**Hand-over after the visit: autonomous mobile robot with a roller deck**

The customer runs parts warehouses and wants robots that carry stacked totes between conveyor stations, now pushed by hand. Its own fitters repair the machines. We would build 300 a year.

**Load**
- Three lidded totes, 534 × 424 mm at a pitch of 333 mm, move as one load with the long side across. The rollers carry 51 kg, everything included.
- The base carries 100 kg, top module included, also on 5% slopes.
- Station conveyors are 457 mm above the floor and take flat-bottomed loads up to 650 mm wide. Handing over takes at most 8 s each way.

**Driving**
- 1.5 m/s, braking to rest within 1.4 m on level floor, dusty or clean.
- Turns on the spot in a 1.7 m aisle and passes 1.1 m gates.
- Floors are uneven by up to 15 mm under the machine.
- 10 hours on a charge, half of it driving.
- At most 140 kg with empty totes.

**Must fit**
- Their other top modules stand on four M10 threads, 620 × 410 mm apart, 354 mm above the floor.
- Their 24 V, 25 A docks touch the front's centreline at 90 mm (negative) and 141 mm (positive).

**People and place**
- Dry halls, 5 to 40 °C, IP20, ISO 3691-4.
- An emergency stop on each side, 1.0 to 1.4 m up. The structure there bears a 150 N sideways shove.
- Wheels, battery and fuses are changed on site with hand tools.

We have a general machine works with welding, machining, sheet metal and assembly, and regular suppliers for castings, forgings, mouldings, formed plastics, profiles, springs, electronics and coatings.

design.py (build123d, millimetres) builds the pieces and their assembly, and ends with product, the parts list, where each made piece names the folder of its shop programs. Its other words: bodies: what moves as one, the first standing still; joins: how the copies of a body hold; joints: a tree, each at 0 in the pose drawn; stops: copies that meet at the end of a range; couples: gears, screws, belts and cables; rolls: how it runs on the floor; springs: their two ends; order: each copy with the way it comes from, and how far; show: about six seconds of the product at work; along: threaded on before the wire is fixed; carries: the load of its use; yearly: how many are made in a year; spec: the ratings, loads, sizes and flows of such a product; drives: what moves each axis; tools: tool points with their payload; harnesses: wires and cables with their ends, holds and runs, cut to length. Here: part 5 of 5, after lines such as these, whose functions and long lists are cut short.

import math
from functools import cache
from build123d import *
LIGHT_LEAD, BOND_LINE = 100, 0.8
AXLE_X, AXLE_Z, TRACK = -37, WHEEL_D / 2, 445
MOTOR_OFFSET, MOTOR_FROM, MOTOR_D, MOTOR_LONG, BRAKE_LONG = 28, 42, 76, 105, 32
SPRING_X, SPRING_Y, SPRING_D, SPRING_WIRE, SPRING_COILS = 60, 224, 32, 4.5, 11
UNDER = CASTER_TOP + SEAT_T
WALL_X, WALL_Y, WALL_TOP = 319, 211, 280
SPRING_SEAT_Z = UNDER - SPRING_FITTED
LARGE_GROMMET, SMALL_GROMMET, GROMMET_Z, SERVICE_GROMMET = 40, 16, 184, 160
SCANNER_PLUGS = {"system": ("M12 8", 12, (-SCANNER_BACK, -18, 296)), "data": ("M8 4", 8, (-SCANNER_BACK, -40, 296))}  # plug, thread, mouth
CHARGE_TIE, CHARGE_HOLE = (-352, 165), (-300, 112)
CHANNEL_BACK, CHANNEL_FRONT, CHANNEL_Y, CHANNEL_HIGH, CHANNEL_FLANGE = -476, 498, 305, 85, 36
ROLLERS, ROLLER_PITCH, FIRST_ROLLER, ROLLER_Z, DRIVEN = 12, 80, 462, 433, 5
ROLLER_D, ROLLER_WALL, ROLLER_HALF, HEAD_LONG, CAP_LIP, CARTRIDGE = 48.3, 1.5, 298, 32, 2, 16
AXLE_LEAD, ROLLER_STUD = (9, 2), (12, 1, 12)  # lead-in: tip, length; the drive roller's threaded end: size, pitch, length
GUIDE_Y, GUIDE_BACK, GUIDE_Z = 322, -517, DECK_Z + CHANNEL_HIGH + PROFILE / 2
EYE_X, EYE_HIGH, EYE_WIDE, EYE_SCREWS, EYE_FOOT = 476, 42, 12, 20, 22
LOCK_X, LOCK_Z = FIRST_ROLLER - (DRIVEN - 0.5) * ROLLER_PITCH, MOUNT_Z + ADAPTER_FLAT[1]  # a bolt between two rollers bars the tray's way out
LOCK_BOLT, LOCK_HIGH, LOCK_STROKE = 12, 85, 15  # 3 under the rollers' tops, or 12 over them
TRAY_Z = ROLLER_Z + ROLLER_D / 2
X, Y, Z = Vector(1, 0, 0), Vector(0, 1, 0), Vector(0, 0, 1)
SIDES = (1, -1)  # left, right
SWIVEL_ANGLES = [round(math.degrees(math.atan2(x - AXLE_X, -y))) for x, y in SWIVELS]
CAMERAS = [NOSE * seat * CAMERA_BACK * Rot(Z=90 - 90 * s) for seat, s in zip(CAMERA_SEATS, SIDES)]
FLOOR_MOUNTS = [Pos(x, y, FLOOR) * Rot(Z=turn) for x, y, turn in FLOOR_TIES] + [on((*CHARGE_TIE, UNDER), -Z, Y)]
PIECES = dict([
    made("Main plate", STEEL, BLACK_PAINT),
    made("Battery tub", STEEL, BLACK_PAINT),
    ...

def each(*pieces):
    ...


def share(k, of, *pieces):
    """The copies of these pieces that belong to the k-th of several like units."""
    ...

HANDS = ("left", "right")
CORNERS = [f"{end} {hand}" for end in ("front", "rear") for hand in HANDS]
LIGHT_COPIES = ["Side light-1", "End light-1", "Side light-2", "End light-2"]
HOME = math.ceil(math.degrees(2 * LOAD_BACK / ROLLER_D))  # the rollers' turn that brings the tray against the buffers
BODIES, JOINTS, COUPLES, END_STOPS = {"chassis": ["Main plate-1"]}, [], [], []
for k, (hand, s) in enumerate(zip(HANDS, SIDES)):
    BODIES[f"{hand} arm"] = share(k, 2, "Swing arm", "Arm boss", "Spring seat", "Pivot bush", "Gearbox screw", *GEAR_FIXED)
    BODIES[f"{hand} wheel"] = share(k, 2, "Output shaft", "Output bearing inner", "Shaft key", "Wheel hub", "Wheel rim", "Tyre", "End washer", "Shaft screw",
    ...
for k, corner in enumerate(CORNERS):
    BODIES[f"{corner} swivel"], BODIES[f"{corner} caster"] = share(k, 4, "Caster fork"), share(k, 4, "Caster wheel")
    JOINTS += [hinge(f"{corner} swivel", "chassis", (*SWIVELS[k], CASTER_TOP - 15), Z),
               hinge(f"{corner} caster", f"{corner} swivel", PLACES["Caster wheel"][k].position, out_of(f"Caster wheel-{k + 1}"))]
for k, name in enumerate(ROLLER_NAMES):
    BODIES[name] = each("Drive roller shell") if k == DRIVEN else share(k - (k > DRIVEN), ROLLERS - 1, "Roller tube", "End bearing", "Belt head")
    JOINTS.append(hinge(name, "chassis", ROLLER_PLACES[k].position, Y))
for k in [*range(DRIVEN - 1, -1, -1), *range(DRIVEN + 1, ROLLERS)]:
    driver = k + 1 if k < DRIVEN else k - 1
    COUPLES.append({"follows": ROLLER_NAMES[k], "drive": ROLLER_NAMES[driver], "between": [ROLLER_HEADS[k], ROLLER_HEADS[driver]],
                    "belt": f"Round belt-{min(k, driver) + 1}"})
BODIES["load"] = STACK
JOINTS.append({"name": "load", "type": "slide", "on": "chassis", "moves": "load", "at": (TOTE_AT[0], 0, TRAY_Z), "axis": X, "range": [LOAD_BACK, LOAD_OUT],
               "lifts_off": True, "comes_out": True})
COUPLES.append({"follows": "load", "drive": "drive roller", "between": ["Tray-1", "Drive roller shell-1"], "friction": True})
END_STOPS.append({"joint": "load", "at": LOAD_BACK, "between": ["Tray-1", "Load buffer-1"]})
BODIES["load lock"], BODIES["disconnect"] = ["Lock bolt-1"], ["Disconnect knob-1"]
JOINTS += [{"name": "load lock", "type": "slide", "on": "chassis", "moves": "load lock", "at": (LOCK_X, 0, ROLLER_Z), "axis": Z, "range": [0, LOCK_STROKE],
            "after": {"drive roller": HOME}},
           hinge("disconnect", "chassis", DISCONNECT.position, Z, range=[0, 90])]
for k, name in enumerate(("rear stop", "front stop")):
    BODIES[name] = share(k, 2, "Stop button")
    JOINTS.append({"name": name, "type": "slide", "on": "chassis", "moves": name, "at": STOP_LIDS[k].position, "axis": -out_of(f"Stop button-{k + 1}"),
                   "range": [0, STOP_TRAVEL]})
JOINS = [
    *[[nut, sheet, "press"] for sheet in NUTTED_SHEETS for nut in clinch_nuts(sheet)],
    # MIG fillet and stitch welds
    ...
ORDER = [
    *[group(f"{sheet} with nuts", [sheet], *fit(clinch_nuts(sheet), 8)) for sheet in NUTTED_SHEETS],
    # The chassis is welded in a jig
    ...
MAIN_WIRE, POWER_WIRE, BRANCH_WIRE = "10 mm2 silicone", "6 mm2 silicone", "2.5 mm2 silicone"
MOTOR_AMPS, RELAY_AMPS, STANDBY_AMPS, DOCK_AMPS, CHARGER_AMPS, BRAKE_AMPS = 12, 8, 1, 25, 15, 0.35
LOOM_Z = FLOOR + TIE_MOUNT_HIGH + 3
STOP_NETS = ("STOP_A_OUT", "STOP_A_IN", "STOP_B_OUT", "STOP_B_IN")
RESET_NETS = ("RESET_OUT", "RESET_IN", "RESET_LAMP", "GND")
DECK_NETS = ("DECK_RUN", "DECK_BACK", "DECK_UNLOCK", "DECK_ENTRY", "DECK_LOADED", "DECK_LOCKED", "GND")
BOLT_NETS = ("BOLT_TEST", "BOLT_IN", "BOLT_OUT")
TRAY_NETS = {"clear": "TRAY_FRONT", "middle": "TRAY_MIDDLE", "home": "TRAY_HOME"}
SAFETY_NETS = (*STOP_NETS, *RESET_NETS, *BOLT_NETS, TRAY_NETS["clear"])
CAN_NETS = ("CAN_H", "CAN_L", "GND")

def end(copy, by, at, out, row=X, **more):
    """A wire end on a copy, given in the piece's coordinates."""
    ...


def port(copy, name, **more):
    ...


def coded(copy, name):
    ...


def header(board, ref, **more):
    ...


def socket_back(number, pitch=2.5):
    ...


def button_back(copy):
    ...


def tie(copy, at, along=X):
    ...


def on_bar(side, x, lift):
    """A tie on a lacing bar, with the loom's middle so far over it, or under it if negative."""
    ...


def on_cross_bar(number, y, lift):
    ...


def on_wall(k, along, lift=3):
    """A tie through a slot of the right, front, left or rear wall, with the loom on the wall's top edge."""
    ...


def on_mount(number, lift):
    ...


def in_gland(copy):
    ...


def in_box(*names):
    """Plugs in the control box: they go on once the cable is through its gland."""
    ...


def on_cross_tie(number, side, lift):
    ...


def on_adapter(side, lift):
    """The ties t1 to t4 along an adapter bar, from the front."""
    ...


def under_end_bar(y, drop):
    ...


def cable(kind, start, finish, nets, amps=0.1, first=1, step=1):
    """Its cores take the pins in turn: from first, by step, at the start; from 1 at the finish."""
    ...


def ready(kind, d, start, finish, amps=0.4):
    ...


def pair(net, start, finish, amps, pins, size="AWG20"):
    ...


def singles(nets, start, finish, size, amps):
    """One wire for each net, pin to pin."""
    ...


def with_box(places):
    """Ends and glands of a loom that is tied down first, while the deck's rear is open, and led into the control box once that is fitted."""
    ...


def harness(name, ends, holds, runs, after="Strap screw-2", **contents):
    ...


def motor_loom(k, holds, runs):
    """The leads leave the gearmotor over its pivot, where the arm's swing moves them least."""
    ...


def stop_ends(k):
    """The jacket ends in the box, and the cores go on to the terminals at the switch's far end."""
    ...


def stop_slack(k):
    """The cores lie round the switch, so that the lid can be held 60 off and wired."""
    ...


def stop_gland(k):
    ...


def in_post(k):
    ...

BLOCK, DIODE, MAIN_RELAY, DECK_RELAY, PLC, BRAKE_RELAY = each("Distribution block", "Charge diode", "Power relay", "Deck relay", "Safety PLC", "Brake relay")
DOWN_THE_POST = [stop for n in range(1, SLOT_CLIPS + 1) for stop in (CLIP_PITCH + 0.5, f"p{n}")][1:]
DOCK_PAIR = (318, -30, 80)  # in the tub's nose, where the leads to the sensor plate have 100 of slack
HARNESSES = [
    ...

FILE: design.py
    harness("Power loom",
            {"board": header("Power", "J1"), "deck": header("Power", "J2"), "plus2": port(BLOCK, "plus2"),
             **{f"minus{k}": port(BLOCK, f"minus{k}") for k in (2, 4, 5)},
             "relay": port(MAIN_RELAY, "out"), "dock": port(DIODE, "dock"), "deck relay": port(DECK_RELAY, "power"),
             "drive": port("Contactor-2", "T1"), "plus": port("Motor controller-1", "plus"), "minus": port("Motor controller-1", "minus"),
             "socket": socket_back(3, 3), "pair": {"by": "XT90", "at": DOCK_PAIR, "out": -X, "row": Z, "mates": "Pad leads.pair", "after": "@nose"}},
            {**{f"t{k}": on_bar(-1, x, 7.5) for k, x in enumerate((-140, -40, 90, 160, 255), 1)}, "wall": tie("End wall-1", (WALL_X - 3, 0, WALL_TOP - 4), Y)},
            [["board", 240, (-255, -60, 305), (-195, -92, 305), "t1"], ["deck", 205, (-222, -62, 298), (-185, -90, 300), "t1"],
             ["plus2", 100, (-174, -114, 282), "t1"], ["minus2", 180, (-181, -170, 290), (-175, -118, 298), "t1"], ["t1", 101, "t2"],
             ["minus4", 220, (-145, -175, 305), (-95, -115, 308), "t2"], ["minus5", 195, (-130, -175, 298), (-85, -118, 304), "t2"],
             ["dock", 170, (-93, -175, 296), (-74, -120, 302), "t2"], ["relay", 160, (-73, -175, 294), (-64, -122, 300), "t2"],
             ["deck relay", 160, (-44, -180, 294), (-62, -126, 308), "t2"], ["t2", 131, "t3"], ["drive", 150, (53, -175, 288), (64, -120, 292), "t3"],
             ["t3", 71, "t4"], ["t4", 130, (200, -78, 272), "plus"], ["t4", 150, (212, -78, 278), "minus"], ["t4", 96, "t5"],
             ["t5", 145, (305, -65, 285), "wall", 180, (305, 85, 294), (283, 128, 305), "socket"],
             ["t5", 355, (288, -65, 268), (290, -42, 168), (262, -38, 128), (225, -34, 105), (255, -30, 78), "pair"]],
            wires=[["STANDBY_FEED", "plus2.1", "board.1", f"{BRANCH_WIRE} red", STANDBY_AMPS],
                   ["+24V", "relay.1", "board.2", f"{BRANCH_WIRE} orange", RELAY_AMPS],
                   ["GND", "minus2.1", "board.3", f"{BRANCH_WIRE} black", RELAY_AMPS + STANDBY_AMPS],
                   ["DRIVE_24V", "drive.1", "plus.1", f"{POWER_WIRE} red", 2 * MOTOR_AMPS], ["GND", "minus5.1", "minus.1", f"{POWER_WIRE} black", 2 * MOTOR_AMPS],
                   ["DOCK", "dock.1", "pair.2", f"{POWER_WIRE} red", DOCK_AMPS], ["GND", "minus4.1", "pair.1", f"{POWER_WIRE} black", DOCK_AMPS],
                   ["DECK_24V", "deck.1", "deck relay.1", "1 mm2 flex red", 3.3], ["DECK_24V", "deck relay.2", "socket.3", "1 mm2 flex red", 0.3],
                   ["DECK_SAFE", "deck relay.3", "socket.1", "1 mm2 flex orange", 3], ["GND", "deck.2", "socket.2", "1 mm2 flex black", 3.3]]),
    harness("Charger lead",
            {"socket": socket_back(5, 4), "button": button_back("Brake release-1"), "diode": port(DIODE, "cable"), "plus3": port(BLOCK, "plus3"),
             **{f"minus{k}": port(BLOCK, f"minus{k}") for k in (3, 6)}, "plc": coded(PLC, "service"), "relay": coded(BRAKE_RELAY, "release")},
            {"m": on_mount(len(FLOOR_MOUNTS), 4), "wall": tie("End wall-2", (4.5 - WALL_X, 37, WALL_TOP - 6), Y), "t": on_bar(-1, -260, 4),
             "bar": on_bar(1, -250, -2)},
            [{"via": ["socket", 59, "m", 255, (-338, 128, 152), (-314, 114, 149), (*CHARGE_HOLE, UNDER), (-303, 106, 235), "wall"], "cover": "braid"},
             {"via": ["button", 245, (-320, 160, GROMMET_Z), (-305, 158, 215), (-308, 135, 265), "wall"], "cover": "twisted"},
             ["wall", 175, (-305, -60, 290), "t"],
             ["wall", 195, (-300, 90, 306), (-255, 145, 318), "plc"], ["wall", 110, (-295, 88, 272), "bar", 170, (-150, 96, 240), (-122, 90, 215), "relay"],
             ["t", 170, (-190, -112, 318), "plus3"], ["t", 205, (-195, -150, 322), "minus3"], ["t", 260, (-190, -135, 328), (-138, -190, 318), "minus6"],
             ["t", 275, (-185, -125, 330), (-122, -178, 322), "diode"]],
            wires=[["CHARGER", "socket.1", "diode.1", f"{BRANCH_WIRE} red", CHARGER_AMPS], ["GND", "socket.2", "minus3.1", f"{BRANCH_WIRE} black", CHARGER_AMPS],
                   ["PILOT_OUT", "socket.3", "plc.1", "AWG22 white", 0.01], ["PILOT_IN", "socket.4", "plc.2", "AWG22 grey", 0.01],
                   ["RELEASE_FEED", "plus3.1", "button.1", "AWG22 red", 2 * BRAKE_AMPS], ["RELEASE_24V", "button.2", "relay.1", "AWG22 orange", 2 * BRAKE_AMPS],
                   ["GND", "minus6.1", "relay.2", "AWG22 black", 2 * BRAKE_AMPS],
                   ["BRAKED_OUT", "button.3", "plc.3", "AWG22 blue", 0.01], ["BRAKED_IN", "button.4", "plc.4", "AWG22 brown", 0.01]]),
    motor_loom(0, {"t1": on_cross_bar(1, 70, -6), "t2": on_cross_bar(1, -70, -6)},
               [["motor", 215, (113, 146, 170), (120, 145, 245), "t1"], ["encoder", 225, (133, 146, 170), (129, 146, 245), "t1"], ["t1", 145, "t2"],
                ["t2", 155, (152, -160, 255), "motor plug"], ["t2", 175, (175, -160, 258), "encoder plug"]]),
    motor_loom(1, {"t": tie("Side wall-1", (160, 7 - WALL_Y, WALL_TOP - 4))},
               [["motor", 205, (113, -146, 170), (112, -180, 250), "t"], ["encoder", 215, (131, -148, 170), (116, -190, 248), "t"],
                ["t", 130, (222, -183, 255), "motor plug"], ["t", 165, (248, -183, 260), "encoder plug"]]),
    harness("Safety loom",
            {name: at for n, s in enumerate(SIDES, 1) for name, at in (
                (f"brake{n}", end(f"Motor brake-{n}", "lead", (0, 30, BRAKE_LONG / 2), Y, pitch=2)), (f"relay{n}", coded(BRAKE_RELAY, f"brake{n}")),
                (f"encoder{n}", end(f"Motor encoder-{n}", "lead", (-10 * s, 24, 5), Y - Z / 4)), (f"speed{n}", coded(PLC, f"speed{n}")))},
            {"bar": on_cross_bar(1, 0, 3.5), "w1": on_wall(2, -40, 5), "w2": on_wall(2, 80, 5)},
            [["brake1", 260, (122, 140, 170), (116, 150, 240), (85, 200, 288), "w1"], ["encoder1", 270, (130, 135, 170), (112, 160, 255), (82, 202, 290), "w1"],
             ["brake2", 325, (122, -140, 170), (122, -140, 270), (130, -100, 310), "bar"],
             ["encoder2", 335, (130, -135, 170), (126, -138, 270), (134, -95, 312), "bar"],
             ["bar", 280, (130, 100, 312), (95, 190, 300), "w1", 122, "w2"],
             ["w2", 70, (-110, 202, 278), "relay1"], ["w2", 80, (-112, 188, 285), "relay2"],
             ["w2", 190, (-150, 205, 315), (-200, 185, 332), "speed1"], ["w2", 170, (-140, 208, 305), (-180, 190, 326), "speed2"]],
            wires=[[f"BRAKE{n}_{net}", f"brake{n}.{pin}", f"relay{n}.{pin}", f"AWG22 silicone {colour}", BRAKE_AMPS]
                   for n in (1, 2) for pin, net, colour in ((1, "PLUS", "red"), (2, "MINUS", "black"))],
            cables=[cable("6x0.14 screened robot cable", f"encoder{n}", f"speed{n}",
                          [f"SPEED{n}_{net}" for net in ("5V", "GND", "SIN", "SIN_REF", "COS", "COS_REF")], 0.05) for n in (1, 2)]),
    harness("Brake link", {"plc": coded(PLC, "brakes"), "relay": coded(BRAKE_RELAY, "control")}, {}, [["plc", 100, (-136, 146, 312), "relay"]],
            wires=singles(("STEADY_24V", "LIFT_A", "LIFT_B", "GND"), "plc", "relay", "AWG20", 2 * BRAKE_AMPS)),
    harness("Signal loom",
            {"loads": header("Power", "J3"), "standby": header("Interface", "J1", keyed="red housing"), "relays": header("Interface", "J7"),
             "deck": header("Interface", "J6"), "can": header("Interface", "J9"), "bms": port("Battery-1", "bms"),
             "in": port("Converter-1", "in"), "out": coded("Converter-1", "out"), "computer": port("Computer-1", "supply"),
             "router": port("Router-1", "supply"), "logic": port("Motor controller-1", "logic"),
             **{f"plc {name}": coded(PLC, name) for name in ("supply", "relays", "drive", "deck", "rear", "stop", "front")},
             "main": coded(MAIN_RELAY, "coil"), "diode": coded(DIODE, "status"), "deck relay": coded(DECK_RELAY, "control"),
             "k1": coded("Contactor-1", "coil"), "k2": coded("Contactor-2", "coil"),
             "io socket": socket_back(2, 1.5), "stop socket": socket_back(4, 1), "button": button_back("Power button-1"),
             **{f"{name}{k}": end(f"Scanner-{k}", by, at, -X, Y) for name, (by, _, at) in SCANNER_PLUGS.items() for k in (1, 2)},
             **{f"scan{k}": port("Computer-1", f"scan{k}") for k in (1, 2)}},
            {**{f"s{k}": on_bar(1, x, lift) for k, (x, lift) in enumerate(((-285, 3), (-228, 6), (-130, 7), (0, 8), (110, 8), (235, 7)), 1)},
             "w1": on_wall(3, 40, 4.5), "w2": on_wall(3, -44, 3.2),
             **{f"c{k}": on_bar(-1, x, lift) for k, (x, lift) in enumerate(((-150, -7.6), (-50, -6.6), (70, -6.2)), 1)},
             "x1": on_cross_bar(2, 20, -7.6), "x2": on_cross_bar(2, -55, -7.6)},
            [["system2", 125, (-323, -110, 291), "w1", 85, "w2", 240, (-317, 105, 294), (-296, 166, 302), (-258, 188, 298), "plc rear"],
             ["data2", 125, (-328, -105, 291), "w1"],
             ["w1", 160, (-308, 70, 290), "s1"],
             ["button", 205, (-335, 168, 187), (-320, 160, GROMMET_Z), (-308, 150, 200), (-312, 120, 275), "s1"],
             ["s1", 58, "s2"], ["loads", 145, (-275, 72, 275), "s2"], ["in", 105, (-276, 116, 282), "s2"], ["out", 80, (-264, 116, 280), "s2"], ["s2", 99, "s3"],
             ["out", 50, (-260, 124, 268), "plc supply"], ["bms", 170, (-178, 72, 262), "s3"],
             ["plc relays", 125, (-206, 100, 268), "x1"], ["plc drive", 135, (-190, 102, 268), (-210, 65, 270), "x1"],
             ["plc deck", 150, (-165, 102, 270), (-206, 68, 266), "x1"], ["c1", 140, (-90, -106, 268), (-52, -118, 274), "deck relay"],
             ["plc front", 225, (-122, 186, 298), (-70, 135, 304), "s4"], ["plc stop", 270, (-175, 196, 292), (-120, 172, 308), (-70, 125, 308), "s4"],
             ["s3", 130, (-96, 116, 272), (-98, 128, 222), "computer"], ["s3", 131, "s4", 111, "s5", 126, "s6"],
             ["s3", 140, (-50, 122, 284), "scan2"], ["s5", 125, (45, 122, 284), "scan1"],
             ["s5", 145, (152, 72, 268), "standby"], ["s5", 165, (172, 72, 272), "relays"], ["s5", 180, (188, 72, 272), "can"], ["s5", 195, (204, 70, 270), "deck"],
             ["s5", 120, (148, 135, 295), "io socket"],
             ["s5", 170, (205, 120, 282), "router"], ["s6", 110, (265, 135, 295), "stop socket"], ["s6", 125, (292, 114, 293), "system1"],
             ["s6", 145, (315, 108, 294), "data1"],
             ["s3", 140, (-188, 86, 286), (-202, 60, 275), "x1", 78, "x2", 95, (-195, -94, 271), "c1"], ["c1", 110, (-112, -92, 255), (-103, -87, 222), "diode"],
             ["c1", 120, (-72, -112, 273), "main"], ["c1", 105, "c2", 122, "c3", 145, (150, -94, 245), "logic"],
             ["c2", 85, (0, -110, 270), "k1"], ["c2", 170, (18, -120, 274), (28, -178, 272), "k2"]],
            wires=[*pair("CONVERTER_24V", "loads", "in", 4, (2, 5), "AWG18"), *pair("STEADY_24V", "out", "computer", 1.5, (1, 2)),
                   *pair("STEADY_24V", "out", "plc supply", 2.1, (3, 4)),
                   *pair("BUTTON", "relays", "button", 0.01, (5, 6), "AWG24")],
            cables=[cable("2x0.34 cable", "loads", "router", ("ROUTER_24V", "GND"), 0.3, 1, 3),
                    cable("2x0.34 cable", "loads", "standby", ("STANDBY_24V", "GND"), 0.5, 3, 3),
                    cable("2x0.25 cable", "relays", "main", ("STANDBY_24V", "MAIN_COIL")),
                    cable("2x0.25 cable", "relays", "diode", ("CHARGING", "GND"), first=3),
                    cable("3x0.14 screened cable", "can", "bms", CAN_NETS, 0.05),
                    *[cable("4x0.25 cable", "plc relays", f"k{k}", [f"K{k}_{net}" for net in ("COIL", "RETURN", "TEST", "MIRROR")], 0.15, 4 * k - 3)
                      for k in (1, 2)],
                    cable("5x0.25 cable", "plc drive", "logic", ("STEADY_24V", "STO_A", "GND", "STO_B", "QUICK_STOP"), 0.2),
                    *[cable("6x0.25 screened cable", f"plc {name}", f"system{k}", ("STEADY_24V", f"OSSD{k}A", "GND", f"OSSD{k}B", f"EFI{k}A", f"EFI{k}B"), 0.35)
                      for k, name in ((1, "front"), (2, "rear"))],
                    *[ready("RS-422 to USB cable", 4, f"data{k}", f"scan{k}", 0.05) for k in (1, 2)],
                    cable("5x0.25 cable", "plc deck", "deck relay", ("DECK_ON_A", "DECK_ON_B", "GND", "DECK_TEST", "DECK_MIRROR")),
                    cable("12x0.14 cable", "plc stop", "stop socket", SAFETY_NETS), cable("7x0.14 cable", "deck", "io socket", DECK_NETS)]),
    harness("CAN lead", {"board": header("Interface", "J5"), "controller": port("Motor controller-1", "can")}, {},
            [{"via": ["board", 85, (243, -52, 222), "controller"], "cover": "twisted"}],
            wires=[[net, f"board.{pin}", f"controller.{pin}", f"AWG24 {colour}", 0.05]
                   for pin, (net, colour) in enumerate(zip(CAN_NETS, ("yellow", "green", "black")), 1)]),
    harness("Camera leads",
            {**{f"camera{k}": port(f"Camera-{k}", "usb", exit=CAMERAS[k - 1].x_axis.direction * -s) for k, s in enumerate(SIDES, 1)},
             **{f"usb{k}": port("Computer-1", f"usb{k}") for k in (1, 2)}},
            {"t": on_bar(1, 250, -4.5)},
            [["camera1", 445, (325, 30, 100), (262, 45, 75), (235, 55, 105), (275, 48, 138), (293, 42, 168), (295, 75, 250), "t"],
             ["camera2", 540, (335, -15, 112), (265, -5, 80), (235, -8, 105), (282, -20, 135), (300, -32, 168), (302, 0, 245), (292, 80, 272), "t"],
             ["t", 190, (160, 108, 240), "usb1"], ["t", 190, (160, 100, 238), "usb2"]],
            cables=[ready("USB cable", 4.5, f"camera{k}", f"usb{k}") for k in (1, 2)]),
    harness("Board lead", {"board": header("Interface", "J2"), "usb": port("Computer-1", "usb3")}, {},
            [["board", 210, (190, 30, 250), (135, 70, 215), (110, 100, 194), "usb"]], cables=[ready("USB cable", 4, "board", "usb", 0.1)]),
    harness("Network leads", {"plc": port(PLC, "net"), "computer": port("Computer-1", "net", exit=Z), **{f"net{k}": port("Router-1", f"net{k}") for k in (2, 3)}},
            {f"t{k}": tie("Side wall-2", (x, WALL_Y - 5, WALL_TOP - 4)) for k, x in ((1, -40), (2, 80))},
            [["plc", 170, (-130, 176, 334), (-85, 196, 296), "t1"], ["computer", 135, (-88, 170, 250), (-75, 198, 273), "t1"], ["t1", 125, "t2"],
             ["t2", 180, (190, 182, 265), "net2"], ["t2", 200, (215, 192, 265), "net3"]],
            cables=[ready("Cat6", 5, "plc", "net3", 0.1), ready("Cat6", 5, "computer", "net2", 0.1)]),
    harness("Service lead", {"socket": end("Panel socket-1", "mould", (0, 0, -10), -Z), "net": port("Router-1", "net1")}, {},
            [["socket", 140, (160, 165, 275), "net"]],
            cables=[ready("Cat6", 5, "socket", "net", 0.1)]),
    harness("Sonar loom",
            {"board": header("Interface", "J4", keyed="black housing"), "sound": header("Interface", "J8"),
             "speaker": end("Loudspeaker-1", "lead", (0, -14, 16), -Y),
             **{f"sonar{k}": port(f"Sonar-{k}", "io", keyed="cut to reach one sensor") for k in range(1, 5)}},
            {"t": on_wall(1, 40, 3.8)},
            [["board", 160, (292, 72, 258), "t"], ["sound", 155, (290, 82, 258), "t"], ["t", 105, (348, 14, 288), "sonar3"],
             ["t", 135, (350, -28, 284), "sonar4"],
             ["t", 135, (326, -15, 282), (345, -42, 274), "speaker"],
             ["board", 395, (274, 21, 208), (290, 26, 168), (235, 28, 115), (250, 65, 66), (350, 62, 80), "sonar1"],
             ["board", 390, (272, 0, 208), (288, -26, 168), (238, -58, 120), (255, -70, 68), (350, -62, 80), "sonar2"]],
            cables=[*[cable("3x0.14 cable", "board", f"sonar{k}", ("+5V", f"SONAR{k}", "GND"), 0.02, 3 * k - 2) for k in range(1, 5)],
                    cable("2x0.14 cable", "sound", "speaker", ("SPEAKER", "GND"), 0.3)]),
    harness("Light loom",
            {"board": header("Interface", "J3"), **{f"light{k + 1}": port(copy, "in") for k, copy in enumerate(LIGHT_COPIES)}},
            {f"m{k}": on_mount(k, 3.6) for k in range(1, 7)},
            [["board", 145, (150, -42, 205), (102, -70, 182), "m1", 130, (92, -170, 180), (LIGHT_LEAD, -WALL_Y, GROMMET_Z), "light1"],
             ["board", 130, (205, -14, 205), (255, -4, 196), "m6", 110, (WALL_X, 0, GROMMET_Z), "light2"],
             ["board", 105, (150, -22, 205), "m2", 115, (112, 80, LOOM_Z), "m5", 145, "m3"],
             ["m3", 160, (-96, 112, 180), (-90, 158, 182), (-LIGHT_LEAD, WALL_Y, GROMMET_Z), "light3"],
             ["m3", 160, (-190, 85, 180), "m4", 225, (-225, 3, 192), (-WALL_X, 0, GROMMET_Z), "light4"]],
            after="Cover screw-1",
            cables=[cable("3x0.14 cable", "board", f"light{k}", ("+5V", f"LIGHT{k}", "GND"), 0.4, 3 * k - 2) for k in range(1, 5)]),
    harness("Deck leads",
            {**{name: end(f"Panel socket-{k}", by, (0, 0, 13), Z, Z.cross(way), exit=way) for name, k, by, way in
                (("io plug", 2, "M12 8", -Y), ("power plug", 3, "M12 power 3", -X), ("stop plug", 4, "M12 12", -X))},
             "solenoid": end("Load lock-1", "lead", (0, 17, 14), Y), **with_box(in_box("supply", "io", "robot", "lock"))},
            {**on_adapter(1, 6.6), "t5": on_cross_tie(2, 1, 6.6), "bar": tie("Lock bar-1", (LOCK_X - 10, 110, LOCK_Z + 2.5), Y),
             **with_box({"g1": in_gland("Wide gland-1"), "g2": in_gland("Gland-2"), "g3": in_gland("Wide gland-3"), "g4": in_gland("Gland-4")})},
            [["io plug", 210, (135, 115, 386), (105, 165, 386), "t2"], ["stop plug", 110, "t1"], ["power plug", 125, "t1"],
             ["t1", 131, "t2", 131, "t3", 131, "t4", 185, (-300, 126, 393), "t5"],
             ["t5", 285, (-535, 66, 415), "g1", 110, "supply"], ["t5", 290, (-440, 92, 402), (-535, 40, 420), "g2", 110, "io"],
             ["t5", 350, (-440, 85, 398), (-515, -45, 408), "g3", 110, "robot"],
             ["solenoid", 100, "bar", 125, (82, 178, 376), "t2"], ["t5", 345, (-530, -25, 410), "g4", 110, "lock"]],
            after="@deck",
            cables=[cable("3x1 cable", "power plug", "supply", ("DECK_SAFE", "GND", "DECK_24V"), 3), cable("7x0.14 cable", "io plug", "io", DECK_NETS),
                    cable("12x0.14 cable", "stop plug", "robot", SAFETY_NETS), cable("5x0.14 cable", "solenoid", "lock", ("LOCK", "GND", *BOLT_NETS), 0.5)]),

    harness("Tray eye leads",
            {**{f"sensor{k}": end(f"Tray eye-{k}", "lead", (-EYE_WIDE / 2, -12, 15), -Y) for k in (1, 2, 3)}, **in_box(*TRAY_NETS)},
            {"t0": on_cross_tie(1, -1, 2.3), **on_adapter(-1, 4.4), "t5": on_cross_tie(2, -1, 4.8), **{f"g{k}": in_gland(f"Gland-{k + 5}") for k in (1, 2, 3)}},
            [["sensor1", 80, (405, -114, 394), "t0", 235, (290, -122, 388), (225, -185, 380), "t1", 131, "t2", 131, "t3", 131, "t4"],
             ["sensor2", 145, (90, -170, 381), "t2"], ["sensor3", 85, (-314, -112, 396), "t5"], ["t4", 180, (-300, -135, 391), "t5"],
             ["t5", 310, (-555, -55, 415), "g1", 110, "clear"], ["t5", 305, (-555, -80, 415), "g2", 110, "middle"],
             ["t5", 300, (-555, -106, 415), "g3", 115, "home"]],
            after="Card screw-1",
            cables=[cable("3x0.25 cable", f"sensor{k}", name, ("DECK_24V", net, "GND")) for k, (name, net) in enumerate(TRAY_NETS.items(), 1)]),
    harness("Card link", {"card": coded("Drive card-1", "link"), "strip": coded("Terminal strip-1", "link")}, {},
            [["card", 105, (-605, -18, 640), "strip"]], after="Card screw-1",
            wires=singles(("DECK_24V", "LOCK", "GND", *BOLT_NETS[1:], *TRAY_NETS.values()), "card", "strip", "AWG24", 0.5)),
    harness("Roller lead", {"motor": end("Drive roller motor-1", "lead", (0, 0, CHANNEL_Y + ROLLER_STUD[2]), Z), **in_box("roller")},
            {**{f"m{k}": on_mount(len(FLOOR_MOUNTS) + 6 + k, 3.6) for k in range(1, 5)}, "bar": tie("End bar-1", (GUIDE_BACK - 3, 190, GUIDE_Z), Y),
             "g": in_gland("Wide gland-2")},
            [["motor", 145, (30, 346, 436), "m1", 131, "m2", 131, "m3", 131, "m4", 195, (-512, 290, 446), "bar", 245, (-550, 40, 440), "g", 110, "roller"]],
            after="Card screw-1", cables=[cable("9x0.34 cable", "motor", "roller",
                                                [f"ROLLER_{net}" for net in ("U", "V", "W", "BRAKE", "HALL_A", "HALL_B", "HALL_C", "5V", "GND")], 1.7)]),
    harness("Deck loom",
            {"sensor": end("Photo eye-1", "lead", (-EYE_WIDE, 0, EYE_HIGH - 16), -X, Y), **stop_ends(2), **in_box("eye", "front")},
            {"box": stop_gland(2), **in_post(1), **{f"m{k}": on_mount(len(FLOOR_MOUNTS) + k, 4.7) for k in range(1, 7)},
             "bar": under_end_bar(210, 4.7), "g1": in_gland("Gland-1"), "g2": in_gland("Gland-3")},
            [stop_slack(2), ["box", 125, (354, 372, 1120), "p1"], DOWN_THE_POST, ["p5", 180, (354, 366, 460), (346, 348, 422), "m1"],
             ["sensor", 260, (425, 336, 516), (398, 349, 475), (360, 335, 415), "m1"],
             ["m1", 147, "m2", 147, "m3", 147, "m4", 147, "m5", 147, "m6", 182, (-485, 318, 406), (-510, 285, 428), "bar"],
             ["bar", 185, (-545, 115, 440), "g1", 110, "eye"], ["bar", 305, (-530, 20, 432), "g2", 112, "front"]],
            after="Card screw-1", wires=singles([f"FRONT_{net}" for net in STOP_NETS], "jacket", "stop", "0.25 mm2", 0.1),
            cables=[cable("3x0.25 cable", "sensor", "eye", ("DECK_24V", "TOTE_ENTRY", "GND")),
                    cable("4x0.25 grey cable", "jacket", "front", [f"FRONT_{net}" for net in STOP_NETS])]),
    harness("Reset lead", {"button": button_back("Reset button-1"), "strip": coded("Terminal strip-1", "reset")}, {},
            [{"via": ["button", 220, (-610, -35, 675), (-622, 5, 645), (-612, -45, 612), "strip"], "cover": "twisted"}],
            after="Card screw-1", wires=singles(RESET_NETS, "button", "strip", "AWG24", 0.02)),
    harness("Rear stop lead", {**stop_ends(1), **in_box("rear")},
            {"box": stop_gland(1), **in_post(0), "bar": under_end_bar(-220, 2), "g": in_gland("Gland-5")},
            [stop_slack(1), ["box", 125, (-396, -372, 1180), "p1"], DOWN_THE_POST,
             ["p5", 370, (-396, -365, 475), (-415, -362, 435), (-490, -335, 440), "bar", 195, (-548, -115, 440), "g", 110, "rear"]],
            after="Card screw-1", wires=singles([f"REAR_{net}" for net in STOP_NETS], "jacket", "stop", "0.25 mm2", 0.1),
            cables=[cable("4x0.25 grey cable", "jacket", "rear", [f"REAR_{net}" for net in STOP_NETS])]),
]


# Settings of the motor controller, watched by the safety PLC: 1.5 m/s forward, 0.3 m/s backward; ramps of 0.5 m/s2, and 1 m/s2 in a forward quick stop.
# Braking forward takes 0.4 of its force off the trailing arms, which leaves a grip of 204 N on a dusty floor (friction 0.4) and 254 N on a clean one.
# At 169 kg the quick stop asks 169 N and takes 1.13 m; the brakes pull 168 N, or 187 N with the gears' friction. The fastest field reaches 2.5 m ahead.
# Settings of the drive card: from the middle tray eye on the tray creeps at 0.1 m/s, over the home eye and onto the buffers.
# The bolt is let out when the middle eye is clear again. The card backs the tray onto the buffers before it draws the bolt.
BASE_RATING, DECK_KG = 100, 49
DRIVE_RUN, TRANSFER = 700, 300
product = {
    "name": "MiR100 mobile robot with roller deck",
    "yearly": 300,
    "pieces": PIECES,
    "bodies": BODIES,
    "joins": JOINS,
    "joints": JOINTS,
    "stops": END_STOPS,
    "couples": COUPLES,
    "springs": [{"copy": f"Wheel spring-{k + 1}", "from": ["chassis", (SPRING_X, s * SPRING_Y, UNDER)],
                 "to": [f"{HANDS[k]} arm", (SPRING_X, s * SPRING_Y, SPRING_SEAT_Z)]}
                for k, s in enumerate(SIDES)],
    "rolls": {"along": X, "wheels": [[f"{hand} wheel", f"Tyre-{k + 1}"] for k, hand in enumerate(HANDS)]},
    "drives": [*[{"joint": f"{hand} wheel", "by": share(k, 2, "Motor stator", "Motor rotor"), "rated": 7, "peak": 20, "speed": 1375, "brake": True}
                 for k, hand in enumerate(HANDS)],
               {"joint": "drive roller", "by": ["Drive roller motor-1", "Drive roller shell-1"], "rated": 1.4, "peak": 3.5, "speed": 1200, "brake": True},
               {"joint": "load lock", "by": ["Load lock-1", "Lock bolt-1"], "rated": 5, "peak": 10, "speed": 100}],
    # The base is rated for 100 kg, and the deck may take up to DECK_KG of it. The rollers themselves bear 1000 N.
    "tools": [{"on": "Left channel-1", "at": (0, 0, TRAY_Z), "payload_kg": BASE_RATING - DECK_KG}],
    "carries": [{"on": ["Drive roller shell-1", *each("Roller tube")[DRIVEN:DRIVEN + 4]], "newtons": 1000}],
    "harnesses": HARNESSES,
    "order": ORDER,
    "show": [{"light": True, "seconds": 0.3},
             {"move": {"drive roller": HOME}, "seconds": 0.6},
             {"move": {"load lock": LOCK_STROKE, **{f"{corner} swivel": -angle for corner, angle in zip(CORNERS, SWIVEL_ANGLES)}}, "seconds": 0.6},
             {"move": {"roll": DRIVE_RUN, **{f"{corner} caster": round(math.degrees(DRIVE_RUN / AXLE_Z)) for corner in CORNERS}}, "seconds": 2},
             {"move": {"load lock": 0}, "seconds": 0.2},
             {"move": {"drive roller": round(math.degrees(2 * TRANSFER / ROLLER_D))}, "seconds": 1.7},
             {"move": {"drive roller": 0}, "seconds": 1.2}],
    "spec": {"grams": 127000, "volts": 24, "ip": 20, "run_hours": 10},
}
